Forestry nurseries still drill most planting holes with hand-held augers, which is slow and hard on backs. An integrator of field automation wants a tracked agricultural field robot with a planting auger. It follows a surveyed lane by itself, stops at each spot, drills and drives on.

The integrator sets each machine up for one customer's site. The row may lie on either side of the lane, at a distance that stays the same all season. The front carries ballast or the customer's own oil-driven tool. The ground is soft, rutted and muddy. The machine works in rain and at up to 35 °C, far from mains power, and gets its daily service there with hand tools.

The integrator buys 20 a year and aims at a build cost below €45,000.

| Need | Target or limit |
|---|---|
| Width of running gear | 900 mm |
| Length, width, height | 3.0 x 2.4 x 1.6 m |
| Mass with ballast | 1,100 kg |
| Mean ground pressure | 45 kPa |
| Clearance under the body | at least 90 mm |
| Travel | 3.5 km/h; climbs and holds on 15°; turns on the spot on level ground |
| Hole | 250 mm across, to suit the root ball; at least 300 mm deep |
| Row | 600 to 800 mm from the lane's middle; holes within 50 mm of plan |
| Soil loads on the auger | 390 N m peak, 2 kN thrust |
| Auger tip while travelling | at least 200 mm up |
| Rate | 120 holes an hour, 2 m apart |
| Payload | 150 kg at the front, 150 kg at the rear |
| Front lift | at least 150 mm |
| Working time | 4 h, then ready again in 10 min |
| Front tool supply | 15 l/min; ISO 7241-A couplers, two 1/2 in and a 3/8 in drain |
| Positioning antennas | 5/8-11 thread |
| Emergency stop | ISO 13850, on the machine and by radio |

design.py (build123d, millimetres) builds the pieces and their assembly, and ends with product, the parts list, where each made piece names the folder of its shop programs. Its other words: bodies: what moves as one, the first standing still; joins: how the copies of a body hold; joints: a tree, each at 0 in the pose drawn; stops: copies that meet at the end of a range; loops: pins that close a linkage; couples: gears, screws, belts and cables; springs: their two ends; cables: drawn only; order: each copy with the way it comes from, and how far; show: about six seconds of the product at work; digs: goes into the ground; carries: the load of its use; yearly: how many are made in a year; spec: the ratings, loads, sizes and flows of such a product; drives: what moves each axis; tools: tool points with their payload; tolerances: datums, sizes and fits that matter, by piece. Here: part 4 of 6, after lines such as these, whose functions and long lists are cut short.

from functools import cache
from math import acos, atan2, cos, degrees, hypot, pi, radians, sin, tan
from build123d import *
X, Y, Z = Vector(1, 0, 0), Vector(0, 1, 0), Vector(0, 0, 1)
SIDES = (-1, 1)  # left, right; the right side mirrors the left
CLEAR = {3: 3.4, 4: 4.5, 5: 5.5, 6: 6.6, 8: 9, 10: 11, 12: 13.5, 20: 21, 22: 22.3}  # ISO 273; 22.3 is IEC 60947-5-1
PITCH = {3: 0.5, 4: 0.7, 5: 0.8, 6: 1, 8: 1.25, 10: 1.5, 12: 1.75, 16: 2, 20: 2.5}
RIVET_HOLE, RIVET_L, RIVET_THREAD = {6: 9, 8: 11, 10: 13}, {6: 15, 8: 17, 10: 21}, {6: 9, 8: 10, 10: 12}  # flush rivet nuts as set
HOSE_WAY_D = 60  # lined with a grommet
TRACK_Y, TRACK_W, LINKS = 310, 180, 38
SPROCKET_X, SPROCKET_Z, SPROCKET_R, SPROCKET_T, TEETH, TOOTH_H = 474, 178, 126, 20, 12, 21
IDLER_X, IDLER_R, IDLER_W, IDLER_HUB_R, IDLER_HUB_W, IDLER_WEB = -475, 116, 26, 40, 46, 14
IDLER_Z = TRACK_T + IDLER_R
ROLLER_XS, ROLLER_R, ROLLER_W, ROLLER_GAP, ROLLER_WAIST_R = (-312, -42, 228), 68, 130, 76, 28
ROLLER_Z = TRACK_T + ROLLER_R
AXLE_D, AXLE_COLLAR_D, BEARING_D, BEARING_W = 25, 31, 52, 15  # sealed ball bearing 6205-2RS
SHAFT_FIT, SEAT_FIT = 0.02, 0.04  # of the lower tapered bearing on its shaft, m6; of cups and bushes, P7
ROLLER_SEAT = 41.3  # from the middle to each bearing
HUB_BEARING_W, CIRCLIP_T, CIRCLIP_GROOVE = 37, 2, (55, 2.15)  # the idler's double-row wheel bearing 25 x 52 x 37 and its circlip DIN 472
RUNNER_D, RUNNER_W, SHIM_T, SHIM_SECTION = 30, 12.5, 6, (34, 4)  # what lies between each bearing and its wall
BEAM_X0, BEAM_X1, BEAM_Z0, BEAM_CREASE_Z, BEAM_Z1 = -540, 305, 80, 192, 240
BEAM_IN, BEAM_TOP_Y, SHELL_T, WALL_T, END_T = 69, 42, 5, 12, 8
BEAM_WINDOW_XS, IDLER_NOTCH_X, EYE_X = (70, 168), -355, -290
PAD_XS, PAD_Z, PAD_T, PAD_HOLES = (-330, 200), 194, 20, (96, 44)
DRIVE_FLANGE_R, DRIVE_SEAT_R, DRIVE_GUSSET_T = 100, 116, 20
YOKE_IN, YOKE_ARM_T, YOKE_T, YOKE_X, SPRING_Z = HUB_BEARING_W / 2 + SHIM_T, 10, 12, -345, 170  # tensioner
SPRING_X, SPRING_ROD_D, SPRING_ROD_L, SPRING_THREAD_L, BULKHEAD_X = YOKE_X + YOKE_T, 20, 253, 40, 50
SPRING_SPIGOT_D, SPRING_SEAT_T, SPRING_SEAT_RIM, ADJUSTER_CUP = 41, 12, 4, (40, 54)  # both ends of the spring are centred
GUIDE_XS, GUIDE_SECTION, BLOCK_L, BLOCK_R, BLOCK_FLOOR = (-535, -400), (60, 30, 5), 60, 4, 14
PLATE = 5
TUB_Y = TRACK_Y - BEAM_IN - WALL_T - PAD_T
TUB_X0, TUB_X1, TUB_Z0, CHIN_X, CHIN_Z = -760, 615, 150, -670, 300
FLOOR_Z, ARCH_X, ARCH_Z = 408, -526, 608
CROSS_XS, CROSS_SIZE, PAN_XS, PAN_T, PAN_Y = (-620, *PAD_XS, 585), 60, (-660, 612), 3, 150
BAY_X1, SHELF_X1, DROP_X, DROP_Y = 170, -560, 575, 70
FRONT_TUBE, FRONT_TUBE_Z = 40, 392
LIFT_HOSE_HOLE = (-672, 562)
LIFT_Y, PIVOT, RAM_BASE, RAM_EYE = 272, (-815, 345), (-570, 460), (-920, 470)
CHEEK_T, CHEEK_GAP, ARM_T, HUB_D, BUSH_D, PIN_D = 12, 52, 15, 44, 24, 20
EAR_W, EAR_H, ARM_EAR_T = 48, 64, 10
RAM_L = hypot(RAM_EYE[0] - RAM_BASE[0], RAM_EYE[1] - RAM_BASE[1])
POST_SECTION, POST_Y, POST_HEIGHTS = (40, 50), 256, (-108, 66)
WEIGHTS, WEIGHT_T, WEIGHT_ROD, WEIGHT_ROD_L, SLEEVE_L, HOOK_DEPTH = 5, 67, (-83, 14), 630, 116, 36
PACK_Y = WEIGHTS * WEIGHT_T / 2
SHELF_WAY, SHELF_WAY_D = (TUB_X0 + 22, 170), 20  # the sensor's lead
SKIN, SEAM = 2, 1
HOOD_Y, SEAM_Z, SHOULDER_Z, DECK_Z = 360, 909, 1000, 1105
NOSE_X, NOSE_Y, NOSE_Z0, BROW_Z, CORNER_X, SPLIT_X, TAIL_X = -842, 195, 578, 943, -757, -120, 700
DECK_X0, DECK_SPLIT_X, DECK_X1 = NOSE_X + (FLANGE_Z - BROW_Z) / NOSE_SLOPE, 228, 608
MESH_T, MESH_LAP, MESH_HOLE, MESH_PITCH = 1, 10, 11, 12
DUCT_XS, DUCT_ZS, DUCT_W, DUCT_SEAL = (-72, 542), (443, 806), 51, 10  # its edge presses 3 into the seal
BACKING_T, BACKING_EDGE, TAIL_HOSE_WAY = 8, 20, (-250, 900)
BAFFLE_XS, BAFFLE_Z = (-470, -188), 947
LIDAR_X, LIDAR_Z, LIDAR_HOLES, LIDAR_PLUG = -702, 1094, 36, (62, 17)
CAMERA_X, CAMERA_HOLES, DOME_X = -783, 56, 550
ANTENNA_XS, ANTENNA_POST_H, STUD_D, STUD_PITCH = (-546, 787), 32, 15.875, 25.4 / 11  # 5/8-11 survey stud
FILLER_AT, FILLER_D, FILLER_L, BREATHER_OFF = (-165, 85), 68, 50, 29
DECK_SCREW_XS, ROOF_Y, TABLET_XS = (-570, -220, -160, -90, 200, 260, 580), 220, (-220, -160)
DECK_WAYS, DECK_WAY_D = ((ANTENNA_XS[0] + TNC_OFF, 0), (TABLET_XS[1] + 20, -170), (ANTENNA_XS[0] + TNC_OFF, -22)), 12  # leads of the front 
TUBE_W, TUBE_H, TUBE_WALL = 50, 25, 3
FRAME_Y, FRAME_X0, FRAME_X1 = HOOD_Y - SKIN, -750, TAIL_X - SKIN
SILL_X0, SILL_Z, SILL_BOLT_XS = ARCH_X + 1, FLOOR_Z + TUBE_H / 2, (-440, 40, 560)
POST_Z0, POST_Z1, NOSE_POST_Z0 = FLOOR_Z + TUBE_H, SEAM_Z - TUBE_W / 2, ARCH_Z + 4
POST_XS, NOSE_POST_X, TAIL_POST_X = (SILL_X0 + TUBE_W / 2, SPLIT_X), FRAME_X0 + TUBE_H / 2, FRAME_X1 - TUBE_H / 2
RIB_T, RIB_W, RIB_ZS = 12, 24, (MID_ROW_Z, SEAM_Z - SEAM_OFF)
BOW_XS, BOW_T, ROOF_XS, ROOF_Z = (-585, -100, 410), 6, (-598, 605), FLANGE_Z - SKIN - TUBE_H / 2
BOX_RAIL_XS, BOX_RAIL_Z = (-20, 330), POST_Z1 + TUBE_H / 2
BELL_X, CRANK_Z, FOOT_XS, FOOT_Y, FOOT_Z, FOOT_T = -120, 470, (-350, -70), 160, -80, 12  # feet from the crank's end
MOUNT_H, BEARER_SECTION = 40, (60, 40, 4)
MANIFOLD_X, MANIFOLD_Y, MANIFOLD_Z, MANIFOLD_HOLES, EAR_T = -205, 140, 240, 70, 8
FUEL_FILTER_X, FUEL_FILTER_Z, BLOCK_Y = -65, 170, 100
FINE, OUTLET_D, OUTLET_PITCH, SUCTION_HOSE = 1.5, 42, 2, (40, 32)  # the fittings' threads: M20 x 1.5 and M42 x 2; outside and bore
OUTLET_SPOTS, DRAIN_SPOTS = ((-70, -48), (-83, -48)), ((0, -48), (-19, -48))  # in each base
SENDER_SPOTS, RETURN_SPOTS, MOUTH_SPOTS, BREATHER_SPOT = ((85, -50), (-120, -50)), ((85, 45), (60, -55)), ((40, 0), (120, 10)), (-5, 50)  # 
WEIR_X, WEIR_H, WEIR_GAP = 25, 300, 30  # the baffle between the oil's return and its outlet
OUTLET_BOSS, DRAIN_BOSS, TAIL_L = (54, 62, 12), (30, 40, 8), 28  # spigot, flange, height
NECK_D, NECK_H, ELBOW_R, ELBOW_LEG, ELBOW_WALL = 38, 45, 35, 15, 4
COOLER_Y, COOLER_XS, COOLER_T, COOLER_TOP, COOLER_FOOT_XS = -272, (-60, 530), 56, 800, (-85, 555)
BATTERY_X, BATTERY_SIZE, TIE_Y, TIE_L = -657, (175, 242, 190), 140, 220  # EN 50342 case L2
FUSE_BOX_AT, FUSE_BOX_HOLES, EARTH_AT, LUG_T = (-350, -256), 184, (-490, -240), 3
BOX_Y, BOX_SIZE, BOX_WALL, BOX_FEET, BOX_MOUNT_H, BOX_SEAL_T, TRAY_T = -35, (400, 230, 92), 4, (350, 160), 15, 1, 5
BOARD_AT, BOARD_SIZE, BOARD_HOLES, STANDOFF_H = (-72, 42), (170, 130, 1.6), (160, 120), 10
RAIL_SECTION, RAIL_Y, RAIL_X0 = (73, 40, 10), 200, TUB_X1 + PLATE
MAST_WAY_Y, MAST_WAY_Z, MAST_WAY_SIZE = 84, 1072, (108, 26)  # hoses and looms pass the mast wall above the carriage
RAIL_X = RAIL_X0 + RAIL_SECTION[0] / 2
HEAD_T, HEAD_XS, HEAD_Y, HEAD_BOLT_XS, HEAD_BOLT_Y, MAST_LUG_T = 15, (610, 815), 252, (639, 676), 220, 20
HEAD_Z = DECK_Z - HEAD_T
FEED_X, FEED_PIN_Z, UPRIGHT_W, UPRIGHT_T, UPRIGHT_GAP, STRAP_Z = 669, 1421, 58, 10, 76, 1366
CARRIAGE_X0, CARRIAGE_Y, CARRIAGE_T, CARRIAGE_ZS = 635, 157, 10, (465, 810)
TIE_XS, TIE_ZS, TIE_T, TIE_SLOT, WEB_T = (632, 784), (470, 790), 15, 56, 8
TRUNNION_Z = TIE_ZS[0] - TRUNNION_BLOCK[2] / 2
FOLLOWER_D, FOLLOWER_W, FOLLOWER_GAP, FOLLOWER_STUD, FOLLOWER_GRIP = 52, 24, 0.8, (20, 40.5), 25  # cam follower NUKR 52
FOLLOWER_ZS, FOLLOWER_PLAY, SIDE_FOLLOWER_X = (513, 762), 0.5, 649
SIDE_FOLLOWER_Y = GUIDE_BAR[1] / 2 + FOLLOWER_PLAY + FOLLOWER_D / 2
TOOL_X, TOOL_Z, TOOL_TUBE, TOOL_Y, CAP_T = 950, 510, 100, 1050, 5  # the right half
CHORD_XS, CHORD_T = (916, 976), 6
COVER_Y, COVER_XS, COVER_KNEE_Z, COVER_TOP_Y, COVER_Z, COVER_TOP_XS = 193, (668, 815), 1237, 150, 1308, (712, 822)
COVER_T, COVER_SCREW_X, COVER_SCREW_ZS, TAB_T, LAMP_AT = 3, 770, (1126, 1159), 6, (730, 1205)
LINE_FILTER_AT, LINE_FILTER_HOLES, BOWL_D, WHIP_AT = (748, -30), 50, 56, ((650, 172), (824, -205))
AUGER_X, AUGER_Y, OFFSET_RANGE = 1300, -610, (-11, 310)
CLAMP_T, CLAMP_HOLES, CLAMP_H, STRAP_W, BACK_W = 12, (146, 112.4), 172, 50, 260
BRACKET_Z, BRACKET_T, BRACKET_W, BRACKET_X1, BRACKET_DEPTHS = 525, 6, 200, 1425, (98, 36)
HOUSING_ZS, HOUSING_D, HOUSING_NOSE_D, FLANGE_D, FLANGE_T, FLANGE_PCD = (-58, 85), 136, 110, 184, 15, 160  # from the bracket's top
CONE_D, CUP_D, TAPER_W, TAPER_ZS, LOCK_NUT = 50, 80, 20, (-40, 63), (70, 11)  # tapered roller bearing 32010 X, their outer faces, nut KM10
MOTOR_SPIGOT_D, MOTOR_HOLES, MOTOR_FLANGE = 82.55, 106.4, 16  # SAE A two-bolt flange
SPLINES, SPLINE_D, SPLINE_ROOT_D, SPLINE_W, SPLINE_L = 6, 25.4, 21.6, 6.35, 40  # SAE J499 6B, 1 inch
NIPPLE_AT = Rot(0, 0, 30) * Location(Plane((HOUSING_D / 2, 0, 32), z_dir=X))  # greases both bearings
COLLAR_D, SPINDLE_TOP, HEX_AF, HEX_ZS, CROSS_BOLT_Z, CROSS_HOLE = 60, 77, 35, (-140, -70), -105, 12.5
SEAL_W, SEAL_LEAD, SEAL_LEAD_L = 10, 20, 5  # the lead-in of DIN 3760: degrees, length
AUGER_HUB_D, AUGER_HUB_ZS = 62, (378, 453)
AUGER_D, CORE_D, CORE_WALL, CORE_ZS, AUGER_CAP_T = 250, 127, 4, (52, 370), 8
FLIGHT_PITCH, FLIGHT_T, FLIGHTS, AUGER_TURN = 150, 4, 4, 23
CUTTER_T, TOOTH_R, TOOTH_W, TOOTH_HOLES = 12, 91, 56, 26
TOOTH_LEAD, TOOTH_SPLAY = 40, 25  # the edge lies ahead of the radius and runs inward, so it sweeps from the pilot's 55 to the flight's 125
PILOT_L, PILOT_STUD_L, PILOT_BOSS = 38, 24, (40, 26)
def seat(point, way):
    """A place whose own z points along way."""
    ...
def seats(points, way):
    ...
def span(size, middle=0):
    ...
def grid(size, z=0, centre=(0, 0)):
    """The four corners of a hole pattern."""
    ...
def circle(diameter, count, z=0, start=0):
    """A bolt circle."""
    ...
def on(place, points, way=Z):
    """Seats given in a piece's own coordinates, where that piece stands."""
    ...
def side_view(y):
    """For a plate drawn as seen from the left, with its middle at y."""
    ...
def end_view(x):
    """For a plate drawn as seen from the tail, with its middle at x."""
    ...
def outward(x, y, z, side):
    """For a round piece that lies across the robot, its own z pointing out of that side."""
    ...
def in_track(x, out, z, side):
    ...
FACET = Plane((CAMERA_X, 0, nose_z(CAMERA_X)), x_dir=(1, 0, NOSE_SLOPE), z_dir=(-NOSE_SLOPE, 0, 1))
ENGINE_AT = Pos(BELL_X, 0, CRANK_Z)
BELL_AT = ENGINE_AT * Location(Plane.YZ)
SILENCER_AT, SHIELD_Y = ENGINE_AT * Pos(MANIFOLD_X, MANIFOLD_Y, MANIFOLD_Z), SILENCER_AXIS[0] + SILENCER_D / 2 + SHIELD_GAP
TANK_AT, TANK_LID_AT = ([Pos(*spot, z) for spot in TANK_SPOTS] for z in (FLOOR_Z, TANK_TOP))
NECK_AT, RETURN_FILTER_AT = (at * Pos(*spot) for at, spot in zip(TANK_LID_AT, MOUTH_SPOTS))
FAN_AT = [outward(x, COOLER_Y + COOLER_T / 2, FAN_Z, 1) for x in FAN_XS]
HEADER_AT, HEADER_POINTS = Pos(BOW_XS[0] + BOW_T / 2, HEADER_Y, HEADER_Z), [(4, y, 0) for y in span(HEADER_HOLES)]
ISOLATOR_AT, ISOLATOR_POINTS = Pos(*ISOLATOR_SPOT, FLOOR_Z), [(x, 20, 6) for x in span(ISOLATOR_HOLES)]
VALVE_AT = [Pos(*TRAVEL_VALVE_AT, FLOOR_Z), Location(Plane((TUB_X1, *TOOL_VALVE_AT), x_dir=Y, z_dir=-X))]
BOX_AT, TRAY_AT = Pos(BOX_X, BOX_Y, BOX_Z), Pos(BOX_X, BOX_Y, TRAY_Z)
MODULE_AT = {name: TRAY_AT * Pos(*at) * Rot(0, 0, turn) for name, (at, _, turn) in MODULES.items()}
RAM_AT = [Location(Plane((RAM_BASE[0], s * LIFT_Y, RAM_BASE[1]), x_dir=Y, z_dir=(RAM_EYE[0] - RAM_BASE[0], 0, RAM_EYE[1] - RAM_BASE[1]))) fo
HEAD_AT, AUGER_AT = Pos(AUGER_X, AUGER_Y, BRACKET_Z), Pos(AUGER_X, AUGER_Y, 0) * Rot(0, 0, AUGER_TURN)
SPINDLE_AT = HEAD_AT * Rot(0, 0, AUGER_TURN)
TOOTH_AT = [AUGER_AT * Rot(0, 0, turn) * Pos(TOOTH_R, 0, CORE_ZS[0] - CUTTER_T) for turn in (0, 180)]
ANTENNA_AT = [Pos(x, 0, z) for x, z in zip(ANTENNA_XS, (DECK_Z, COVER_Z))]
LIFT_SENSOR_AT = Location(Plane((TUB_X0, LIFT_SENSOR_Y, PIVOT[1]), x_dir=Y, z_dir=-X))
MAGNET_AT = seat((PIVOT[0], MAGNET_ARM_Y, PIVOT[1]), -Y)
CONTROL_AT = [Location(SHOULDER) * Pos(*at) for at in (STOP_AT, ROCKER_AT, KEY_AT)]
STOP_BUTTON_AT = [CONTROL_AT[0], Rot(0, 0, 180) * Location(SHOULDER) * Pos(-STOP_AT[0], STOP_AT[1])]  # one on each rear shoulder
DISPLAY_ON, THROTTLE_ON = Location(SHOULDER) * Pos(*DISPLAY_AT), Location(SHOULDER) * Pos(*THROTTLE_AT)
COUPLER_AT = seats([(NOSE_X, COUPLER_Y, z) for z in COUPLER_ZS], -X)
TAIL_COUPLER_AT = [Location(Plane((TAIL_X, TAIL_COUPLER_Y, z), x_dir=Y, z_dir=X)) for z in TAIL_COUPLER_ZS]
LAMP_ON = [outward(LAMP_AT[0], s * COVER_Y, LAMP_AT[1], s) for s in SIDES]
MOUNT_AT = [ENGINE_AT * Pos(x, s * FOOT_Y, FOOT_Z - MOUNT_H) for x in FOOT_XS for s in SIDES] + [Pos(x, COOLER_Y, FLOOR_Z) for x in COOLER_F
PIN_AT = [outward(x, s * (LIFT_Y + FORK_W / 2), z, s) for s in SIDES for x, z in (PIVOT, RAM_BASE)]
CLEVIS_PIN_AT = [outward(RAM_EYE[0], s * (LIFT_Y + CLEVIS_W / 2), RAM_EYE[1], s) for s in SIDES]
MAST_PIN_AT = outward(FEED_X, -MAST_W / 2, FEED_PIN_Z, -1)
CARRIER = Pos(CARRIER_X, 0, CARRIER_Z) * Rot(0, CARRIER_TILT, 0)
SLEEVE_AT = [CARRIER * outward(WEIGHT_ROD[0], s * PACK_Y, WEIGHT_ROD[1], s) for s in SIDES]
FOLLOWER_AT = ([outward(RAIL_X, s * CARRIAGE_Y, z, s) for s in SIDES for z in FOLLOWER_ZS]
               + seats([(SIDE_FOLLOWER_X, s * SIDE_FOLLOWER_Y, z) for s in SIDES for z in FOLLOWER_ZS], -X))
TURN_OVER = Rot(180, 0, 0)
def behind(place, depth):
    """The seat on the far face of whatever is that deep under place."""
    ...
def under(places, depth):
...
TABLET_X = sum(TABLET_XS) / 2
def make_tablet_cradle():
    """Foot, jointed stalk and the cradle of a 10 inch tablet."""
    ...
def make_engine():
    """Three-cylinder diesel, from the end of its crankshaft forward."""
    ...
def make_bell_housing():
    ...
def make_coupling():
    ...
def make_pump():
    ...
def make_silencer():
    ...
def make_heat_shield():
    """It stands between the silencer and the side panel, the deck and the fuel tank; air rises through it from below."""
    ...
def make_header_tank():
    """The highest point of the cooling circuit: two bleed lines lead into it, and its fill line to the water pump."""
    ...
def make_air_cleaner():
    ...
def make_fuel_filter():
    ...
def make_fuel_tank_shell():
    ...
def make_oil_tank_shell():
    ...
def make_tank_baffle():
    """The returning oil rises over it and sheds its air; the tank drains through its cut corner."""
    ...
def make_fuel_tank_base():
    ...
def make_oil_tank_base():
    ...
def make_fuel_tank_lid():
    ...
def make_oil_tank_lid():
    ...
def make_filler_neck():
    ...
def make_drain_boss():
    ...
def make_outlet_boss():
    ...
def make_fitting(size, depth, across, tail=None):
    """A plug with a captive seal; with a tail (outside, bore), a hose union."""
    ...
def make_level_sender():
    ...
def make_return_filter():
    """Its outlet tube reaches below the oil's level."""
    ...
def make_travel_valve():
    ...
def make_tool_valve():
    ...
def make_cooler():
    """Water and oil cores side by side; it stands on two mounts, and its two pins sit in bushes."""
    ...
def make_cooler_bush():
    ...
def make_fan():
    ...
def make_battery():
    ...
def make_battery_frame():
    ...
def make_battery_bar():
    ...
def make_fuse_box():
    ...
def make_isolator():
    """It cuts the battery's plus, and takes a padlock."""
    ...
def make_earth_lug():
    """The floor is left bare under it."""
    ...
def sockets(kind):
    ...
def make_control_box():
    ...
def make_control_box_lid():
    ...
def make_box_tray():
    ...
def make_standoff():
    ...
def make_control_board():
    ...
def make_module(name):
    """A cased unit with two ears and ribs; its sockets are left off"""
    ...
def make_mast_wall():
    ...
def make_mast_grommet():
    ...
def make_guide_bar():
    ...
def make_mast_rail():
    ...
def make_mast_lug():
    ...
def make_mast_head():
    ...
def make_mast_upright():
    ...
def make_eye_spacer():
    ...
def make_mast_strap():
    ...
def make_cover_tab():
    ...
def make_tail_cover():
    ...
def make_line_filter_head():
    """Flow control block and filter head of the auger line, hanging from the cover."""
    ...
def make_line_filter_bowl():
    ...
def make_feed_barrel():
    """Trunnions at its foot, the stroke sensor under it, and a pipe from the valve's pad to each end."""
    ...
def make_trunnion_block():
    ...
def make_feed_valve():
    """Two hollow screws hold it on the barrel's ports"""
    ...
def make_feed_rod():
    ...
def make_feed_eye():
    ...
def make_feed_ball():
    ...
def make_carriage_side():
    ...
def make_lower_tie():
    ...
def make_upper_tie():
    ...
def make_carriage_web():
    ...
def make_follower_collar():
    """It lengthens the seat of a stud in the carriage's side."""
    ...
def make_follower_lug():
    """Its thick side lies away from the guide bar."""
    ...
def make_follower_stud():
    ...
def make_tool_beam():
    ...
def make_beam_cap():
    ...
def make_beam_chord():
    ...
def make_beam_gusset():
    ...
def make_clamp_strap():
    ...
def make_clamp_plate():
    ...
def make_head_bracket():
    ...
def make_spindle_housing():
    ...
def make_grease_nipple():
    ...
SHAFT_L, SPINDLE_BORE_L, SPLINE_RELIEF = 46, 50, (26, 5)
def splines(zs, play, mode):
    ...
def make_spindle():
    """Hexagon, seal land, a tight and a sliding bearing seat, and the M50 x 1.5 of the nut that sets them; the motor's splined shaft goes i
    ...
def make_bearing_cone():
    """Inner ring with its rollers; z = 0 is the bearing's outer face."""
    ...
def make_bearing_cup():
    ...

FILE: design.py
def make_lock_nut():
    with BuildPart() as part:
        add(make_ring(CONE_D, *LOCK_NUT))
        with PolarLocations(LOCK_NUT[0] / 2, 4):
            Box(5, 6, 2 * LOCK_NUT[1], mode=CUT)
    return part.part


MOTOR_H, MOTOR_PORT_X, MOTOR_PORT_Z = 132, -122, 100


def make_auger_motor():
    with BuildPart() as part:
        with BuildSketch():
            add(outline([(0, -74, 14), (58, 0, 42), (0, 74, 14), (-58, 0, 42)]))
            slot((0, -MOTOR_HOLES / 2), (0, MOTOR_HOLES / 2), 28, Mode.ADD)
        extrude(amount=MOTOR_FLANGE)
        round_bar((0, 0, 0), -Z, 6, MOTOR_SPIGOT_D)
        block((-62, 58), span(86), (MOTOR_FLANGE, MOTOR_H - 34), 26)
        block((-62, 44), span(86), (MOTOR_H - 34, MOTOR_H - 6), 20)
        round_bar((0, 0, MOTOR_H - 6), Z, 6, 84)
        for y, z in ((-20, MOTOR_PORT_Z - 14), (20, MOTOR_PORT_Z + 10), (0, 26)):  # two G1/2 ports and the drain
            round_bar((-60, y, z), -X, -60 - MOTOR_PORT_X, 18)
            hexagon((-66, y, z), -X, 30, 24 if y else 19)
        round_bar((0, 0, -6), Z, 20, SPLINE_D + 0.1, CUT)
        round_bar((0, 0, 14), Z, 40, 42.1, CUT)
        pierce(seats([(0, i * MOTOR_HOLES / 2, MOTOR_FLANGE) for i in SIDES], Z), CLEAR[12], MOTOR_FLANGE)
    return part.part


def make_auger_motor_shaft():
    with BuildPart() as part:
        round_bar((0, 0, -SHAFT_L), Z, SHAFT_L, SPLINE_ROOT_D - 0.1)
        splines((-SHAFT_L, -7), 0.1, Mode.ADD)
        round_bar((0, 0, -7), Z, 27, SPLINE_D)
        round_bar((0, 0, 14.02), Z, 39.96, 42)
    return part.part


def make_auger_hub():
    (z0, z1), r = AUGER_HUB_ZS, AUGER_HUB_D / 2
    with BuildPart() as part:
        turn([(0, z0), (r, z0), (r, z1 - 1.5), (r - 1.5, z1), (0, z1)])
        extrude(Plane.XY.offset(z0) * outline([p[:2] for p in circle((HEX_AF + 0.3) / cos(pi / 6), 6)]), amount=z1 - z0, mode=CUT)
        round_bar((0, -r, BRACKET_Z + CROSS_BOLT_Z), Y, 2 * r, CROSS_HOLE, CUT)
    return part.part


def make_auger_cap():
    with BuildPart() as part:
        with BuildSketch():
            Circle(CORE_D / 2 - 1)
            Circle(5.5, mode=CUT)  # vent
        extrude(amount=AUGER_CAP_T)
    return part.part


def make_auger_tube():
    return make_ring(CORE_D - 2 * CORE_WALL, CORE_D, CORE_ZS[1] - CORE_ZS[0])


def helicoid(radii, heights, start=0, angle=180):
    """A right-handed band at the flight's pitch."""
    with BuildPart() as part:
        with BuildLine() as path:
            Helix(FLIGHT_PITCH, FLIGHT_PITCH * angle / 360, radii[0])
        sweep(Plane.XZ * oblong(radii, heights), path=path.wire(), is_frenet=True)
    return part.part if start == 0 else part.part.rotate(Axis.Z, start).translate(Z * FLIGHT_PITCH * start / 360)


FLIGHT_RADII, FLIGHT_ANGLE = (CORE_D / 2 + 0.2, AUGER_D / 2), 179.7


@cache
def make_auger_flight():
    """Half a turn; four are welded end to end."""
    return helicoid(FLIGHT_RADII, (0, FLIGHT_T), angle=FLIGHT_ANGLE)


def make_cutter_plate():
    with BuildPart() as part:
        with BuildSketch():
            Circle(CORE_D / 2 + 4)
            RectangleRounded(AUGER_D - 6, 44, 4)
            holes([(0, 0)], PILOT_BOSS[0] + 0.4)
            holes([(k * TOOTH_R + x, 0) for k in SIDES for x, _, _ in TOOTH_POINTS], 10)
        extrude(amount=-CUTTER_T)
    return part.part


def make_pilot_boss():
    return make_ring(20, *PILOT_BOSS)


@cache
def make_tooth():
    """A carbide-edged blade, bevelled toward the cut"""
    half = TOOTH_W / 2
    with BuildPart() as part:
        extrude(Plane.YZ * outline([(20, 0), (20, -10), (-14, -10), (-TOOTH_LEAD, -27), (-30, -10), (-22, 0)]), amount=TOOTH_W, both=True)
        extrude(outline([(half, 20), (-half, 20), (-half, -16), (-half - TOOTH_SPLAY, -TOOTH_LEAD), (half, -TOOTH_LEAD)]), amount=-30, mode=Mode.INTERSECT)
        pierce(seats(TOOTH_POINTS, -Z), CLEAR[10], 10)
    return part.part


def make_pilot():
    with BuildPart() as part:
        turn([(0, PILOT_STUD_L), (10, PILOT_STUD_L), (10, 0), (26, 0), (26, -8), (1, -PILOT_L), (0, -PILOT_L)])
        extrude(Plane.XZ * outline(both_ways([(56, -3), (56, -12), (2, 4 - PILOT_L)])), amount=5, both=True)
    return part.part


# ======================================================================== assembly
def screws(name):
    *kind, places = SCREWS[name]
    return [at * make_screw(*kind) for at in places]


def nuts(name):
    size, places = NUTS[name]
    return [at * make_nut(size) for at in places]


def rivet_nuts(name):
    size, places = RIVET_NUTS[name]
    return [at * make_rivet_nut(size) for at, _ in places]


def placed(piece, places):
    return [at * piece for at in places]


def other_side(side, axis):
    """The half turn that takes a left-hand copy to the right."""
    return Rot(*(axis * (90 + 90 * side)))


ROLLER_AT = [in_track(x, 0, ROLLER_Z, s) for s in SIDES for x in ROLLER_XS]
IDLER_AT = [in_track(IDLER_X, 0, IDLER_Z, s) for s in SIDES]
DRIVE_AT = [in_track(SPROCKET_X, 0, SPROCKET_Z, s) for s in SIDES]
ROLLER_BEARING_AT = [outward(x, s * TRACK_Y + k * ROLLER_SEAT, ROLLER_Z, k) for s in SIDES for x in ROLLER_XS for k in SIDES]
OUTLET_AT, DRAIN_AT = ([at * seat((*spot, 0), -Z) for at, spot in zip(TANK_AT, spots)] for spots in (OUTLET_SPOTS, DRAIN_SPOTS))
SENDER_AT, UNION_AT = ([at * Pos(*spot) for at, spot in zip(TANK_LID_AT + TANK_LID_AT[:1], spots)] for spots in (SENDER_SPOTS, (*RETURN_SPOTS, BREATHER_SPOT)))
FILLER_TURN = degrees(atan2(NECK_AT.position.Y - FILLER_AT[1], NECK_AT.position.X - FILLER_AT[0]))
FILLER_ON = Pos(*FILLER_AT, DECK_Z) * Rot(0, 0, FILLER_TURN)
ELBOW_AT = [FILLER_ON * Pos(0, 0, -FILLER_L) * TURN_OVER, NECK_AT * Pos(0, 0, NECK_H) * Rot(0, 0, FILLER_TURN + 180)]
HOSE_WAY_AT = seats([(DROP_X, s * DROP_Y, FLOOR_Z) for s in SIDES], Z) + [outward(LIFT_HOSE_HOLE[0], s * TUB_Y, LIFT_HOSE_HOLE[1], s) for s in SIDES]
TAPER_AT = [SPINDLE_AT * Pos(0, 0, TAPER_ZS[0]), SPINDLE_AT * Pos(0, 0, TAPER_ZS[1]) * TURN_OVER]
COUPLER_SIZES = (26, 34, 34)

if __name__ == "__main__":
    inner_ring, outer_ring = make_ring(AXLE_D, 33.6, BEARING_W), make_ring(34.1, BEARING_D, BEARING_W)
    assembly = Compound(children=[
        # chassis
        Pos(0, 0, FLOOR_Z) * make_floor_plate(),  # Floor plate-1
        *[side_view(s * (TUB_Y - PLATE / 2)) * make_tub_side() for s in SIDES],  # Tub side
        make_tub_nose(),  # Tub nose-1
        Pos(0, 0, FLOOR_Z) * make_battery_shelf(),  # Battery shelf-1
        Pos(BATTERY_X, 0, FLOOR_Z) * make_battery_frame(),  # Battery frame-1
        *[Pos(0, s * (TUB_Y + ARCH_W / 2), 0) * make_arch_plate() for s in SIDES],  # Arch plate
        *[Pos(x, 0, TUB_Z0 + CROSS_SIZE / 2) * make_cross_member() for x in CROSS_XS],  # Cross member
        *[ENGINE_AT * Pos(x, 0, FOOT_Z - MOUNT_H - BEARER_SECTION[1] / 2) * make_engine_bearer() for x in FOOT_XS],  # Engine bearer
        Pos(TUB_X0 - FRONT_TUBE / 2, 0, FRONT_TUBE_Z) * make_front_tube(),  # Front tube-1
        *[side_view(s * (LIFT_Y + k * (CHEEK_GAP + CHEEK_T) / 2)) * make_hitch_cheek() for s in SIDES for k in SIDES],  # Hitch cheek
        end_view(TUB_X1) * make_mast_wall(),  # Mast wall-1
        *[Pos(RAIL_X, s * RAIL_Y, 0) * other_side(s, Z) * make_mast_rail() for s in SIDES],  # Mast rail
        *[Pos(RAIL_X, s * HEAD_BOLT_Y, HEAD_Z) * make_mast_lug() for s in SIDES],  # Mast lug
        Pos(RAIL_X0, 0, 0) * make_guide_bar(),  # Guide bar-1
        *rivet_nuts("Plate rivet nut"),  # Plate rivet nut
        *rivet_nuts("Chassis rivet nut"),  # Chassis rivet nut
        *rivet_nuts("Mount rivet nut"),  # Mount rivet nut
        *placed(make_grommet(HOSE_WAY_D, PLATE), HOSE_WAY_AT),  # Hose grommet
        *[Pos(0, s * MAST_WAY_Y, MAST_WAY_Z) * end_view(TUB_X1) * make_mast_grommet() for s in SIDES],  # Mast grommet
        Pos(0, 0, TUB_Z0) * make_belly_pan(),  # Belly pan-1
        *screws("Pan screw"),  # Pan screw
        # track units
        Pos(0, -TRACK_Y, 0) * make_left_beam_shell(),  # Left beam shell-1
        Pos(0, TRACK_Y, 0) * make_right_beam_shell(),  # Right beam shell-1
        *[side_view(s * (TRACK_Y - BEAM_IN - WALL_T / 2)) * make_beam_wall() for s in SIDES],  # Beam wall
        *[Pos(BEAM_X1 + END_T / 2, s * TRACK_Y, 0) * other_side(-s, Z) * end_view(0) * make_beam_end() for s in SIDES],  # Beam end
        *[side_view(s * (TRACK_Y - BEAM_IN + DRIVE_GUSSET_T / 2)) * make_drive_gusset() for s in SIDES],  # Drive gusset
        *[Pos(0, s * TRACK_Y, 0) * end_view(BULKHEAD_X) * make_bulkhead() for s in SIDES],  # Bulkhead
        *[Location(Plane((sum(GUIDE_XS) / 2, s * (TRACK_Y + k * BEAM_IN), IDLER_Z), x_dir=Z * s * k, z_dir=X)) * make_idler_guide() for s in SIDES for k in SIDES],  # Idler guide
        *[Pos(x, 0, PAD_Z) * side_view(s * (TUB_Y + PAD_T / 2)) * make_beam_pad() for s in SIDES for x in PAD_XS],  # Beam pad
        *[Pos(EYE_X, s * TRACK_Y, 0) * other_side(s, Z) * Location(BEAM_SLOPE) * Pos(0, EYE_R + 2, EYE_D / 2) * make_lashing_eye() for s in SIDES],  # Lashing eye
        *placed(make_track_roller(), ROLLER_AT),  # Track roller
        *placed(make_roller_axle(), ROLLER_AT),  # Roller axle
        *placed(inner_ring, ROLLER_BEARING_AT),  # Roller inner ring
        *placed(outer_ring, ROLLER_BEARING_AT),  # Roller outer ring
        *[at * Pos(0, 0, BEARING_W) * make_ring(AXLE_D + 0.02, RUNNER_D, RUNNER_W) for at in ROLLER_BEARING_AT],  # Seal runner
        *[at * Pos(0, 0, BEARING_W + 0.5) * make_ring(RUNNER_D, BEARING_D, 7) for at in ROLLER_BEARING_AT],  # Roller seal
        *screws("Roller bolt"),  # Roller bolt
        *placed(make_idler(), IDLER_AT),  # Idler
        *placed(make_idler_axle(), IDLER_AT),  # Idler axle
        *placed(make_ring(AXLE_D, 36, HUB_BEARING_W), under(IDLER_AT, HUB_BEARING_W / 2)),  # Idler inner ring
        *placed(make_ring(36.2, BEARING_D, HUB_BEARING_W), under(IDLER_AT, HUB_BEARING_W / 2)),  # Idler outer ring
        *placed(make_idler_circlip(), under(IDLER_AT, -HUB_BEARING_W / 2)),  # Idler circlip
        *[outward(IDLER_X, s * TRACK_Y + k * HUB_BEARING_W / 2, IDLER_Z, k) * make_idler_shim() for s in SIDES for k in SIDES],  # Idler shim
        *[Pos(IDLER_X, 0, IDLER_Z) * side_view(s * TRACK_Y + k * (YOKE_IN + YOKE_ARM_T / 2)) * make_yoke_arm() for s in SIDES for k in SIDES],  # Yoke arm
        *[Pos(0, s * TRACK_Y, SPRING_Z) * end_view(YOKE_X) * make_yoke_plate() for s in SIDES],  # Yoke plate
        *[seat((YOKE_X, s * TRACK_Y, SPRING_Z), X) * make_spring_rod() for s in SIDES],  # Spring rod
        *[seat((SPRING_X, s * TRACK_Y, SPRING_Z), X) * make_spring_collar() for s in SIDES],  # Spring collar
        *[outward(IDLER_X, s * TRACK_Y + k * (YOKE_IN + YOKE_ARM_T), IDLER_Z, k) * make_slide_block() for s in SIDES for k in SIDES],  # Slide block
        *screws("Idler screw"),  # Idler screw
        *[seat((SPRING_X, s * TRACK_Y, SPRING_Z), X) * make_recoil_spring() for s in SIDES],  # Recoil spring
        *placed(make_spring_seat(), under(NUTS["Spring nut"][1], SPRING_SEAT_T)),  # Spring seat
        *nuts("Spring nut"),  # Spring nut
        *placed(make_grease_cylinder(), NUTS["Spring nut"][1]),  # Grease cylinder
        *placed(make_travel_motor(), DRIVE_AT),  # Travel motor
        *placed(make_travel_drum(), DRIVE_AT),  # Travel drum
        *screws("Drive screw"),  # Drive screw
        *placed(make_sprocket(), DRIVE_AT),  # Sprocket
        *screws("Sprocket screw"),  # Sprocket screw
        *[side_view(s * TRACK_Y) * make_track() for s in SIDES],  # Rubber track
        *placed(make_ring(13, 24, 2.5), PAD_SEATS),  # Track unit washer
        *screws("Track unit screw"),  # Track unit screw
        # front lift
        *[side_view(s * LIFT_Y) * make_lift_arm() for s in SIDES],  # Lift arm
        *[outward(PIVOT[0], s * LIFT_Y, PIVOT[1], s) * make_arm_hub() for s in SIDES],  # Arm hub
        *[outward(PIVOT[0], s * LIFT_Y + k * (HUB_L / 2 - 20), PIVOT[1], k) * make_ring(PIN_D, BUSH_D + SEAT_FIT, 20) for s in SIDES for k in SIDES],  # Arm bush
        *[Pos(RAM_EYE[0], 0, RAM_EYE[1]) * side_view(s * (LIFT_Y + k * (ARM_T + ARM_EAR_T) / 2)) * make_arm_ear() for s in SIDES for k in SIDES],  # Arm ear
        *[CARRIER * Pos(0, s * POST_Y, 0) * make_carrier_post() for s in SIDES],  # Carrier post
        CARRIER * end_view(-POST_SECTION[0]) * make_carrier_bar(),  # Carrier bar-1
        *placed(make_lift_barrel(), RAM_AT),  # Lift barrel
        *placed(make_holding_valve(), RAM_AT),  # Holding valve
        *placed(make_lift_rod(), RAM_AT),  # Lift rod
        *[at * Pos(0, 0, RAM_L) * make_lift_eye() for at in RAM_AT],  # Lift eye
        *placed(make_pivot_pin(), PIN_AT),  # Pivot pin
        *placed(make_clevis_pin(), CLEVIS_PIN_AT),  # Clevis pin
        *[behind(at, grip) * make_ring(17, 30, 3) for at, grip in PINS],  # Pin washer
        *nuts("Pin nut"),  # Pin nut
        *[CARRIER * side_view(WEIGHT_T * (k + 0.5) - PACK_Y) * make_ballast_weight() for k in range(WEIGHTS)],  # Ballast weight
        *placed(make_weight_sleeve(), SLEEVE_AT),  # Weight sleeve
        SLEEVE_AT[0] * Pos(0, 0, WEIGHT_ROD_L / 2 - PACK_Y) * make_rod(20, WEIGHT_ROD_L),  # Weight rod-1
        *[at * Pos(0, 0, SLEEVE_L) * make_ring(21, 37, 3) for at in SLEEVE_AT],  # Weight washer
        *nuts("Weight nut"),  # Weight nut
        *screws("Keeper screw"),  # Keeper screw
        Pos(MAGNET_AT.position) * make_magnet_arm(),  # Magnet arm-1
        MAGNET_AT * make_sensor_magnet(),  # Sensor magnet-1
        LIFT_SENSOR_AT * make_lift_sensor(),  # Lift angle sensor-1
        *screws("Sensor screw"),  # Sensor screw
        Pos(*SHELF_WAY, FLOOR_Z) * make_grommet(SHELF_WAY_D, PLATE),  # Shelf grommet-1
        # power pack
        *placed(make_bobbin(50, MOUNT_H, 10, 28), MOUNT_AT),  # Rubber mount
        *nuts("Mount nut"),  # Mount nut
        ENGINE_AT * make_engine(),  # Engine-1
        BELL_AT * make_coupling(),  # Coupling-1
        *screws("Coupling screw"),  # Coupling screw
        BELL_AT * make_bell_housing(),  # Bell housing-1
        *screws("Bell screw"),  # Bell screw
        BELL_AT * make_pump(),  # Pump-1
        *screws("Pump screw"),  # Pump screw
        ENGINE_AT * Pos(MANIFOLD_X, -MANIFOLD_Y, MANIFOLD_Z) * make_air_cleaner(),  # Air cleaner-1
        SILENCER_AT * make_silencer(),  # Silencer-1
        SILENCER_AT * make_heat_shield(),  # Heat shield-1
        *screws("Shield screw"),  # Shield screw
        *screws("Manifold screw"),  # Manifold screw
        ENGINE_AT * Pos(FUEL_FILTER_X, -BLOCK_Y, FUEL_FILTER_Z) * make_fuel_filter(),  # Fuel filter-1
        *screws("Fuel filter screw"),  # Fuel filter screw
        TANK_AT[0] * make_fuel_tank_base(),  # Fuel tank base-1
        TANK_AT[1] * make_oil_tank_base(),  # Oil tank base-1
        *[TANK_AT[0] * other_side(k, Z) * make_fuel_tank_shell() for k in SIDES],  # Fuel tank shell
        *[TANK_AT[1] * other_side(k, Z) * make_oil_tank_shell() for k in SIDES],  # Oil tank shell
        TANK_AT[1] * Pos(0, 0, PLATE) * end_view(WEIR_X) * make_tank_baffle(),  # Tank baffle-1
        TANK_LID_AT[0] * make_fuel_tank_lid(),  # Fuel tank lid-1
        TANK_LID_AT[1] * make_oil_tank_lid(),  # Oil tank lid-1
        NECK_AT * make_filler_neck(),  # Filler neck-1
        OUTLET_AT[1] * make_outlet_boss(),  # Outlet boss-1
        *placed(make_drain_boss(), DRAIN_AT + OUTLET_AT[:1]),  # Drain boss
        OUTLET_AT[0] * Pos(0, 0, DRAIN_BOSS[2]) * make_fitting(20, 12, 27, (12, 7)),  # Fuel outlet-1
        OUTLET_AT[1] * Pos(0, 0, OUTLET_BOSS[2]) * make_fitting(OUTLET_D, 16, 50, SUCTION_HOSE),  # Suction union-1
        *[at * Pos(0, 0, DRAIN_BOSS[2]) * make_fitting(20, 12, 27) for at in DRAIN_AT],  # Drain plug
        *placed(make_fitting(20, 12, 27, (14, 9)), UNION_AT),  # Return union
        *placed(make_level_sender(), SENDER_AT),  # Level sender
        RETURN_FILTER_AT * make_return_filter(),  # Return filter-1
        *screws("Return filter screw"),  # Return filter screw
        *screws("Tank screw"),  # Tank screw
        VALVE_AT[0] * make_travel_valve(),  # Travel valve-1
        VALVE_AT[1] * make_tool_valve(),  # Tool valve-1
        *screws("Valve screw"),  # Valve screw
        Pos(0, COOLER_Y, 0) * make_cooler(),  # Cooler-1
        *[Pos(x, COOLER_Y, POST_Z1 + TUBE_H) * make_cooler_bush() for x in BOX_RAIL_XS],  # Cooler bush
        *placed(make_fan(), FAN_AT),  # Cooler fan
        *screws("Fan screw"),  # Fan screw
        HEADER_AT * make_header_tank(),  # Header tank-1
        *screws("Header screw"),  # Header screw
        # electrics
        Pos(BATTERY_X, 0, FLOOR_Z) * make_battery(),  # Battery-1
        Pos(BATTERY_X, 0, FLOOR_Z + BATTERY_SIZE[2]) * make_battery_bar(),  # Battery bar-1
        *placed(make_rod(6, TIE_L), under(BATTERY_TIE_AT, RIVET_L[6] - TIE_L)),  # Battery tie
        *nuts("Battery nut"),  # Battery nut
        Pos(*FUSE_BOX_AT, FLOOR_Z) * make_fuse_box(),  # Fuse box-1
        *screws("Fuse box screw"),  # Fuse box screw
        ISOLATOR_AT * make_isolator(),  # Battery isolator-1
        *screws("Isolator screw"),  # Isolator screw
        Pos(*EARTH_AT, FLOOR_Z) * make_earth_lug(),  # Earth lug-1
        *screws("Earth screw"),  # Earth screw
        *placed(make_bobbin(25, BOX_MOUNT_H, 6, 18), BOX_MOUNT_AT),  # Box mount
        *placed(make_ring(6.7, 11, BOX_SEAL_T), under(BOX_MOUNT_AT, -BOX_MOUNT_H)),  # Stud seal
        BOX_AT * make_control_box(),  # Control box-1
        BOX_AT * Pos(0, 0, BOX_SIZE[2]) * make_control_box_lid(),  # Control box lid-1
        *screws("Lid screw"),  # Lid screw
        *placed(make_socket(), sockets("Loom")),  # Loom socket
        *placed(make_socket(), sockets("Power")),  # Power socket
        *placed(make_socket(), sockets("Network")),  # Network socket
        *placed(make_socket(), sockets("Aerial")),  # Aerial socket
        TRAY_AT * make_box_tray(),  # Box tray-1
        *nuts("Box nut"),  # Box nut
        *placed(make_standoff(), on(TRAY_AT, grid(BOARD_HOLES, centre=BOARD_AT))),  # Standoff
        TRAY_AT * Pos(*BOARD_AT, STANDOFF_H) * make_control_board(),  # Control board-1
        *screws("Board screw"),  # Board screw
        MODULE_AT["Navigation computer"] * make_module("Navigation computer"),  # Navigation computer-1
        MODULE_AT["Satellite receiver"] * make_module("Satellite receiver"),  # Satellite receiver-1
        MODULE_AT["Radio modem"] * make_module("Radio modem"),  # Radio modem-1
        MODULE_AT["Safety relay"] * make_module("Safety relay"),  # Safety relay-1
        MODULE_AT["Backup battery"] * make_module("Backup battery"),  # Backup battery-1
        *screws("Module screw"),  # Module screw

        # subframe
        *[Pos(0, s * (FRAME_Y - TUBE_W / 2), SILL_Z) * other_side(s, X) * make_sill() for s in SIDES],  # Sill
        *[at * Pos(0, 0, -TUBE_H) * make_sill_sleeve() for at in SCREWS["Sill screw"][3]],  # Sill sleeve
        *[Pos(0, s * (FRAME_Y - TUBE_H / 2), SEAM_Z) * other_side(s, X) * make_waist_rail() for s in SIDES],  # Waist rail
        *[Pos(x, s * (FRAME_Y - TUBE_H / 2), 0) * other_side(s, Z) * make_side_post() for s in SIDES for x in POST_XS],  # Side post
        *[Pos(NOSE_POST_X, s * (FRAME_Y - TUBE_H / 2), 0) * other_side(s, Z) * make_nose_post() for s in SIDES],  # Nose post
        *[Pos(TAIL_POST_X, s * (FRAME_Y - TUBE_W / 2), 0) * other_side(s, Z) * make_tail_post() for s in SIDES],  # Tail post
        *[Pos(0, 0, z) * make_nose_rib() for z in RIB_ZS],  # Nose rib
        *[end_view(x) * make_roof_bow() for x in BOW_XS],  # Roof bow
        *[Pos(0, s * ROOF_Y, ROOF_Z) * make_roof_rail() for s in SIDES],  # Roof rail
        *[Pos(x, 0, BOX_RAIL_Z) * make_box_rail() for x in BOX_RAIL_XS],  # Box rail
        end_view(FRAME_X1 - BACKING_T) * make_tail_backing(),  # Tail backing-1
        *rivet_nuts("Hood rivet nut"),  # Hood rivet nut
        *screws("Sill screw"),  # Sill screw
        # hood
        side_view(SKIN / 2 - HOOD_Y) * make_left_front_panel(),  # Left front panel-1
        side_view(HOOD_Y - SKIN / 2) * make_right_front_panel(),  # Right front panel-1
        *[side_view(s * (HOOD_Y - SKIN / 2)) * make_rear_panel() for s in SIDES],  # Rear panel
        *[Pos(x, 0, z) * side_view(s * (FRAME_Y - MESH_T / 2)) * make_mesh() for s in SIDES for x, z in MESH_AT],  # Mesh
        *[Pos(sum(DUCT_XS) / 2, DUCT_W / 2 - FRAME_Y, sum(DUCT_ZS) / 2) * other_side(k, Y) * make_cooler_duct() for k in SIDES],  # Cooler duct
        Pos(0, COOLER_Y, 0) * make_duct_seal(),  # Duct seal-1
        make_nose_panel(),  # Nose panel-1
        end_view(NOSE_X + SKIN) * make_nose_backing(),  # Nose backing-1
        make_left_headlamp(),  # Left headlamp-1
        make_right_headlamp(),  # Right headlamp-1
        *screws("Headlamp screw"),  # Headlamp screw
        make_left_front_shoulder(),  # Left front shoulder-1
        make_right_front_shoulder(),  # Right front shoulder-1
        make_left_corner_facet(),  # Left corner facet-1
        make_right_corner_facet(),  # Right corner facet-1
        make_sensor_facet(),  # Sensor facet-1
        make_lidar_pedestal(),  # Lidar pedestal-1
        make_lidar_plate(),  # Lidar plate-1
        *screws("Pedestal screw"),  # Pedestal screw
        make_left_rear_shoulder(),  # Left rear shoulder-1
        make_right_rear_shoulder(),  # Right rear shoulder-1
        *[Pos(sum(BAFFLE_XS) / 2, s * FRAME_Y, BAFFLE_Z) * other_side(s, Z) * make_rain_baffle() for s in SIDES],  # Rain baffle
        *rivet_nuts("Baffle rivet nut"),  # Baffle rivet nut
        Pos(0, 0, DECK_Z) * make_front_deck(),  # Front deck-1
        Pos(0, 0, DECK_Z) * make_middle_deck(),  # Middle deck-1
        Pos(0, 0, DECK_Z) * make_rear_deck(),  # Rear deck-1
        *[Pos(x, 0, DECK_Z) * make_deck_seal() for x in (SPLIT_X, DECK_SPLIT_X)],  # Deck seal
        end_view(TAIL_X - SKIN / 2) * make_left_tail_panel(),  # Left tail panel-1
        Pos(TAIL_X - SKIN / 2, 0, 0) * other_side(1, Z) * end_view(0) * make_right_tail_panel(),  # Right tail panel-1
        *screws("Side screw"),  # Side screw
        *screws("Baffle screw"),  # Baffle screw
        *screws("Nose screw"),  # Nose screw
        *screws("Tail screw"),  # Tail screw
        *screws("Deck screw"),  # Deck screw
        *[Pos(*at, DECK_Z) * make_grommet(DECK_WAY_D, SKIN) for at in DECK_WAYS],  # Deck grommet
        seat((TAIL_X, *TAIL_HOSE_WAY), X) * make_grommet(HOSE_WAY_D, SKIN),  # Tail grommet-1
        # sensors, lamps and controls
        Pos(LIDAR_X, 0, LIDAR_Z) * make_lidar_base(),  # Lidar-1
        Pos(LIDAR_X, 0, LIDAR_Z + 56) * make_lidar_window(),  # Lidar window-1
        *screws("Lidar screw"),  # Lidar screw
        Location(FACET) * make_nose_camera(),  # Nose camera-1
        Pos(DOME_X, 0, DECK_Z) * make_tail_camera(),  # Tail camera-1
        *screws("Camera screw"),  # Camera screw
        *placed(make_antenna_post(), ANTENNA_AT),  # Antenna post
        *[at * Pos(0, 0, ANTENNA_POST_H) * make_antenna() for at in ANTENNA_AT],  # Satellite antenna
        *screws("Antenna screw"),  # Antenna screw
        *[Pos(*at, DECK_Z) * make_whip_antenna() for at in WHIP_AT],  # Whip antenna
        *placed(make_stop_collar(), STOP_BUTTON_AT),  # Stop button collar
        *placed(make_stop_button(), STOP_BUTTON_AT),  # Emergency stop button
        CONTROL_AT[1] * make_rocker_switch(),  # Rocker switch-1
        CONTROL_AT[2] * make_key_switch(),  # Key switch-1
        THROTTLE_ON * make_throttle_lever(),  # Throttle lever-1
        *screws("Throttle screw"),  # Throttle screw
        DISPLAY_ON * make_display(),  # Display-1
        DISPLAY_ON * make_display_glass(),  # Display glass-1
        *screws("Display screw"),  # Display screw
        COUPLER_AT[0] * make_coupler(COUPLER_SIZES[0]),  # Drain coupler-1
        COUPLER_AT[0] * make_coupler_cap(COUPLER_SIZES[0]),  # Drain coupler cap-1
        *placed(make_coupler(COUPLER_SIZES[1]), COUPLER_AT[1:]),  # Nose coupler
        *placed(make_coupler_cap(COUPLER_SIZES[1]), COUPLER_AT[1:]),  # Nose coupler cap
        TAIL_COUPLER_AT[0] * make_tail_coupler(*TAIL_ELBOWS[0]),  # Supply coupler-1
        TAIL_COUPLER_AT[1] * make_tail_coupler(*TAIL_ELBOWS[1]),  # Return coupler-1
        *placed(make_warning_lamp(), LAMP_ON),  # Warning lamp
        *placed(make_thin_nut(22, 27, 6), PANEL_NUT_AT),  # Panel nut
        FILLER_ON * make_filler_cap(),  # Filler cap-1
        behind(Pos(*FILLER_AT, DECK_Z), SKIN) * make_thin_nut(FILLER_D, 80, 6),  # Filler nut-1
        *placed(make_filler_elbow(), ELBOW_AT),  # Filler elbow
        Pos(TABLET_X, -ROOF_Y, DECK_Z) * make_tablet_cradle(),  # Tablet cradle-1
        *screws("Tablet screw"),  # Tablet screw
        # mast head
        Pos(0, 0, DECK_Z) * make_mast_head(),  # Mast head-1
        *[Pos(FEED_X, 0, FEED_PIN_Z) * side_view(s * (UPRIGHT_GAP + UPRIGHT_T) / 2) * make_mast_upright() for s in SIDES],  # Mast upright
        Pos(0, 0, STRAP_Z) * end_view(FEED_X - UPRIGHT_W / 2) * make_mast_strap(),  # Mast strap-1
        *[Pos(COVER_SCREW_X, 0, 0) * side_view(s * (COVER_Y - COVER_T - TAB_T / 2)) * make_cover_tab() for s in SIDES],  # Cover tab
        *screws("Mast head screw"),  # Mast head screw
        *[outward(FEED_X, s * UPRIGHT_GAP / 2, FEED_PIN_Z, -s) * make_eye_spacer() for s in SIDES],  # Eye spacer
        MAST_PIN_AT * make_mast_pin(),  # Mast pin-1
        make_tail_cover(),  # Tail cover-1
        *screws("Cover screw"),  # Cover screw
        Pos(*LINE_FILTER_AT, COVER_Z - COVER_T) * make_line_filter_head(),  # Line filter head-1
        Pos(*LINE_FILTER_AT, COVER_Z - COVER_T) * make_line_filter_bowl(),  # Line filter bowl-1
        *screws("Line filter screw"),  # Line filter screw
        # carriage
        Pos(FEED_X, 0, 0) * make_feed_barrel(),  # Feed barrel-1
        Pos(FEED_X, 0, 0) * make_feed_valve(),  # Feed valve-1
        Pos(FEED_X, 0, 0) * make_feed_rod(),  # Feed rod-1
        Pos(FEED_X, 0, FEED_PIN_Z) * make_feed_eye(),  # Feed eye-1
        Pos(FEED_X, 0, FEED_PIN_Z) * side_view(0) * make_feed_ball(),  # Feed eye ball-1
        *[Pos(FEED_X, 0, TRUNNION_Z) * side_view(s * TRUNNION_GRID[1] / 2) * make_trunnion_block() for s in SIDES],  # Trunnion block
        *screws("Trunnion screw"),  # Trunnion screw
        *[side_view(s * (CARRIAGE_Y - CARRIAGE_T / 2)) * make_carriage_side() for s in SIDES],  # Carriage side
        Pos(0, 0, TIE_ZS[0]) * make_lower_tie(),  # Lower tie-1
        Pos(0, 0, TIE_ZS[1]) * make_upper_tie(),  # Upper tie-1
        end_view(TIE_XS[1]) * make_carriage_web(),  # Carriage web-1
        *placed(make_follower_collar(), under(FOLLOWER_AT[:4], FOLLOWER_GRIP)),  # Follower collar
        *[Location(Plane((SIDE_FOLLOWER_X + FOLLOWER_GRIP / 2, s * SIDE_FOLLOWER_Y, z), x_dir=Y * s, z_dir=X * -s * k)) * make_follower_lug() for s in SIDES for k, z in zip(SIDES, FOLLOWER_ZS)],  # Follower lug
        *placed(make_follower_stud(), FOLLOWER_AT),  # Follower stud
        *placed(make_ring(24.1, FOLLOWER_D, FOLLOWER_W), under(FOLLOWER_AT, -FOLLOWER_GAP)),  # Follower roller
        *placed(make_thin_nut(FOLLOWER_STUD[0], 30, 10), FOLLOWER_NUT_AT),  # Follower nut
        Pos(TOOL_X, 0, TOOL_Z) * make_tool_beam(),  # Tool beam-1
        *[Pos(TOOL_X, 0, TOOL_Z) * side_view(s * (TOOL_Y + CAP_T / 2)) * make_beam_cap() for s in SIDES],  # Beam cap
        make_beam_chord(),  # Beam chord-1
        *[Pos(CHORD_XS[0] - CHORD_T / 2, 0, 0) * other_side(-s, Z) * end_view(0) * make_beam_gusset() for s in SIDES],  # Beam gusset
        # auger head
        *[Pos(0, AUGER_Y + k * CLAMP_HOLES[0] / 2, TOOL_Z) * end_view(STRAP_X) * make_clamp_strap() for k in SIDES],  # Clamp strap
        Pos(0, AUGER_Y, TOOL_Z) * end_view(BACK_X) * make_clamp_plate(),  # Clamp plate-1
        *screws("Clamp bolt"),  # Clamp bolt
        *nuts("Clamp nut"),  # Clamp nut
        HEAD_AT * make_head_bracket(),  # Head bracket-1
        HEAD_AT * make_spindle_housing(),  # Spindle housing-1
        *screws("Housing bolt"),  # Housing bolt
        *nuts("Housing nut"),  # Housing nut
        SPINDLE_AT * make_spindle(),  # Spindle-1
        *placed(make_bearing_cone(), TAPER_AT),  # Bearing cone
        *placed(make_bearing_cup(), TAPER_AT),  # Bearing cup
        HEAD_AT * Pos(0, 0, HOUSING_ZS[0] + 2) * make_ring(COLLAR_D, CUP_D, SEAL_W),  # Spindle seal-1
        HEAD_AT * NIPPLE_AT * make_grease_nipple(),  # Grease nipple-1
        SPINDLE_AT * Pos(0, 0, TAPER_ZS[1]) * make_lock_nut(),  # Spindle lock nut-1
        HEAD_AT * Pos(0, 0, HOUSING_ZS[1]) * make_auger_motor(),  # Auger motor-1
        SPINDLE_AT * Pos(0, 0, HOUSING_ZS[1]) * make_auger_motor_shaft(),  # Auger motor shaft-1
        *screws("Motor screw"),  # Motor screw
        AUGER_AT * make_auger_hub(),  # Auger hub-1
        AUGER_AT * Pos(0, 0, CORE_ZS[1]) * make_auger_cap(),  # Auger cap-1
        AUGER_AT * Pos(0, 0, CORE_ZS[0]) * make_auger_tube(),  # Auger tube-1
        *[AUGER_AT * Pos(0, 0, CORE_ZS[0] + k * FLIGHT_PITCH / 2) * Rot(0, 0, 180 * k) * make_auger_flight() for k in range(FLIGHTS)],  # Auger flight
        AUGER_AT * Pos(0, 0, CORE_ZS[0]) * make_cutter_plate(),  # Cutter plate-1
        AUGER_AT * Pos(0, 0, CORE_ZS[0] - CUTTER_T) * make_pilot_boss(),  # Pilot boss-1
        *placed(make_tooth(), TOOTH_AT),  # Auger tooth
        *screws("Tooth screw"),  # Tooth screw
        AUGER_AT * Pos(0, 0, CORE_ZS[0] - CUTTER_T) * make_pilot(),  # Auger pilot-1
        *screws("Cross bolt"),  # Cross bolt
        *nuts("Cross nut"),  # Cross nut
    ])


# ======================================================================== product
GREEN, DARK, GREY, ZINC = "#2fce3c paint", "#39414c paint", "#4a525c paint", "zinc steel"
BLACK, RUBBER, BRIGHT = "#1d2025 plastic", "black rubber", "stainless steel"
GUARD, GUARD_RIDGE = "#3a3f4c plastic", 2.5
S235, S355, DC01 = "mild steel S235", "structural steel S355", "steel DC01"


def made(material, finish, *names):
    return {name: {"folder": name.lower().replace(" ", "_"), "material": material, "finish": finish} for name in names}


def bought(what, finish, grams, *threads, material="steel", **more):
    return {"bought": what, "finish": finish, "material": material, "grams": grams, **({"threads": [t for some in threads for t in some]} if threads else {}), **more}


def thread(places, size, length, male=False, pitch=None):
    """A thread that runs into the work from each seat."""
    return [{"male": male, "d": size, "pitch": pitch or PITCH[size], "from": list(at.position), "to": list((at * Pos(0, 0, -length)).position)} for at in places]


def of(name, first=1, last=None):
    """Copies by their numbers."""
    return [f"{name}-{k}" for k in range(first, (last or first) + 1)]


def share(name, count, index):
    """The copies of one side or one unit, when each has count of them."""
    return of(name, index * count + 1, (index + 1) * count)


def one(*names):
    return [f"{name}-1" for name in names]


def joined(how, copy, *others):
    return [[copy, other, how] for some in others for other in ([some] if isinstance(some, str) else some)]


def put(copies, way=None, travel=100, **more):
    return {"put": [copies] if isinstance(copies, str) else copies, **({"from": list(way), "travel": travel} if way else {}), **more}


def each(copies, way, travel=100):
    return [put(copy, way, travel) for copy in copies]


def group(name, *steps):
    return {"group": name, "steps": [s for some in steps for s in (some if isinstance(some, list) else [some])]}


def driven_in(name, places, travel, first=1, last=None):
    """A step for each copy, along its own axis."""
    return [put(f"{name}-{k}", Plane(at).z_dir, travel) for k, at in list(enumerate(places, 1))[first - 1:last]]


def screw_in(name, first=1, last=None):
    return driven_in(name, SCREWS[name][3], SCREWS[name][2] + 2, first, last)


def nut_on(name, first=1, last=None, travel=34):
    return driven_in(name, NUTS[name][1], travel, first, last)


def rivets_in(name):
    """A step for all that go in from one side."""
    size, places = RIVET_NUTS[name]
    sides = {}
    for k, (at, _) in enumerate(places, 1):
        sides.setdefault(tuple(round(v) for v in Plane(at).z_dir), []).append(f"{name}-{k}")
    return [put(copies, way, RIVET_L[size] + 2) for way, copies in sides.items()]


def panel_nuts(first, last):
    return driven_in("Panel nut", PANEL_NUT_AT, 38, first, last)


HANDS = ("left", "right")
ORIGIN = [seat((0, 0, 0), Z)]
PANEL_THREAD = thread(ORIGIN, 22, BARREL_L, True, 1.5)
DRIVE = "hydraulic hub drive: piston motor with planetary gearbox, 200 cm3 a turn, spring-applied brake 600 N m, speed sensor encoder"
HUB_BEARING = "double-row angular-contact wheel bearing 25 x 52 x 37, with cassette seals"
RAM = "hydraulic cylinder 40/22 x 97, 200 bar, with load-holding valve"
FEED_RAM = "hydraulic cylinder 40/25 x 600, 200 bar, with trunnions, spherical rod eye and position sensor encoder"
ORBITAL = "hydraulic orbital motor 160 cm3, 160 bar continuous and 200 intermittent, SAE A flange, 6B splined shaft, with speed sensor encoder"
TAPERED, FOLLOWER = "tapered roller bearing 32010 X", "cam follower roller bearing NUKR 52"
LIDAR, STOP, SCREEN = "lidar scanner 12 V 8 W, Ethernet", "emergency stop button 40 mm, two break contacts", "CAN display 5 inch 12 V 4 W"
SMALL_COUPLER, COUPLER, LINE_FILTER = "ISO 7241-A 3/8 coupler with cap", "ISO 7241-A 1/2 coupler with cap", "pressure filter with flow control valve, 25 l/min"

PIECES = {
    **made(S235, DARK, "Floor plate", "Tub nose", "Battery shelf", "Battery frame", "Arch plate", "Cross member", "Engine bearer", "Front tube", "Belly pan", "Beam chord", "Beam gusset",
           "Sill", "Sill sleeve", "Waist rail", "Side post", "Nose post", "Tail post", "Nose rib", "Roof bow", "Roof rail", "Box rail", "Cover tab", "Beam cap", "Battery bar",
           "Fuel tank base", "Oil tank base", "Fuel tank lid", "Oil tank lid", "Filler neck", "Outlet boss", "Drain boss", "Eye spacer", "Magnet arm", "Nose backing", "Tail backing", "Tail cover"),
    **made(S355, DARK, "Tub side", "Hitch cheek", "Mast wall", "Mast rail", "Mast lug", "Mast head", "Mast upright", "Mast strap",
           "Carriage side", "Lower tie", "Upper tie", "Carriage web", "Follower collar", "Follower lug", "Trunnion block", "Tool beam", "Spindle housing"),
    **made(S235, GREY, "Left beam shell", "Right beam shell", "Beam end", "Idler guide", "Carrier post", "Weight sleeve"),
    **made(S355, GREY, "Beam wall", "Bulkhead", "Beam pad", "Yoke arm", "Yoke plate", "Spring rod", "Spring collar", "Lashing eye", "Drive gusset"),
    **made(S355, GREEN, "Lift arm", "Arm hub", "Arm ear", "Carrier bar", "Clamp strap", "Clamp plate"),
    **made(S235, GREEN, "Head bracket"),
    **made(S355, "#3c3d3c paint", "Auger hub", "Auger cap", "Auger tube", "Cutter plate", "Pilot boss"),
    **made(S235, "#4a443f paint", "Auger flight"),
    **made(DC01, GREEN, "Left front panel", "Right front panel", "Rear panel", "Nose panel", "Left front shoulder", "Right front shoulder", "Left rear shoulder", "Right rear shoulder",
           "Left corner facet", "Right corner facet", "Left tail panel", "Right tail panel", "Cooler duct"),
    **made(DC01, "#555b6a paint", "Sensor facet"),
    **made(DC01, "#c4c7ce paint", "Front deck", "Middle deck", "Rear deck"),
    **made(DC01, DARK, "Lidar pedestal", "Fuel tank shell", "Oil tank shell", "Rain baffle"),
    **made(DC01, "steel", "Tank baffle"),
    **made(DC01, "#5c5550 paint", "Mesh"),
    **made(S235, ZINC, "Box tray", "Idler shim"),
    **made("galvanised steel DX51D", ZINC, "Heat shield"),
    **made("aluminium 6061-T6", DARK, "Lidar plate"),
    **made("steel C45", GREY, "Track roller"),
    **made("steel C45", ZINC, "Roller axle", "Idler axle", "Spring seat"),
    **made("alloy steel 42CrMo4", ZINC, "Pivot pin", "Clevis pin", "Mast pin", "Spindle"),
    **made("wear steel 450 HB", "#2b2d30 paint", "Sprocket"),
    **made("wear steel 450 HB", DARK, "Guide bar"),
    **made("cast iron", GREY, "Ballast weight", "Idler"),
    **made("phosphor bronze", "bronze", "Slide block"),
    **made("spring steel", "black paint", "Recoil spring"),
    **made("aluminium A356", "aluminium", "Bell housing"),
    **made("stainless steel 303", BRIGHT, "Antenna post"),
    **made("FR4", "green plastic", "Control board"),
    **{name: {"bought": f"{standard} M{size}x{length}", "finish": ZINC} for name, (standard, size, length, _) in SCREWS.items()},
    **{name: {"bought": f"ISO7040 M{size}", "finish": ZINC} for name, (size, _) in NUTS.items()},
    **{f"Roller {ring} ring": {"bought": "BEARING 6205"} for ring in ("inner", "outer")},
    "Idler inner ring": bought(HUB_BEARING, "steel", 150), "Idler outer ring": bought(HUB_BEARING, "steel", 190),
    "Idler circlip": bought("circlip DIN 472 52 x 2", "blackened steel", 9, material="spring steel", flexible=True),
    **{name: bought(f"flush rivet nut M{size}", ZINC, {6: 4, 8: 6, 10: 10}[size], thread(under(ORIGIN, RIVET_L[size] - RIVET_THREAD[size]), size, RIVET_THREAD[size]))
       for name, (size, _) in RIVET_NUTS.items()},
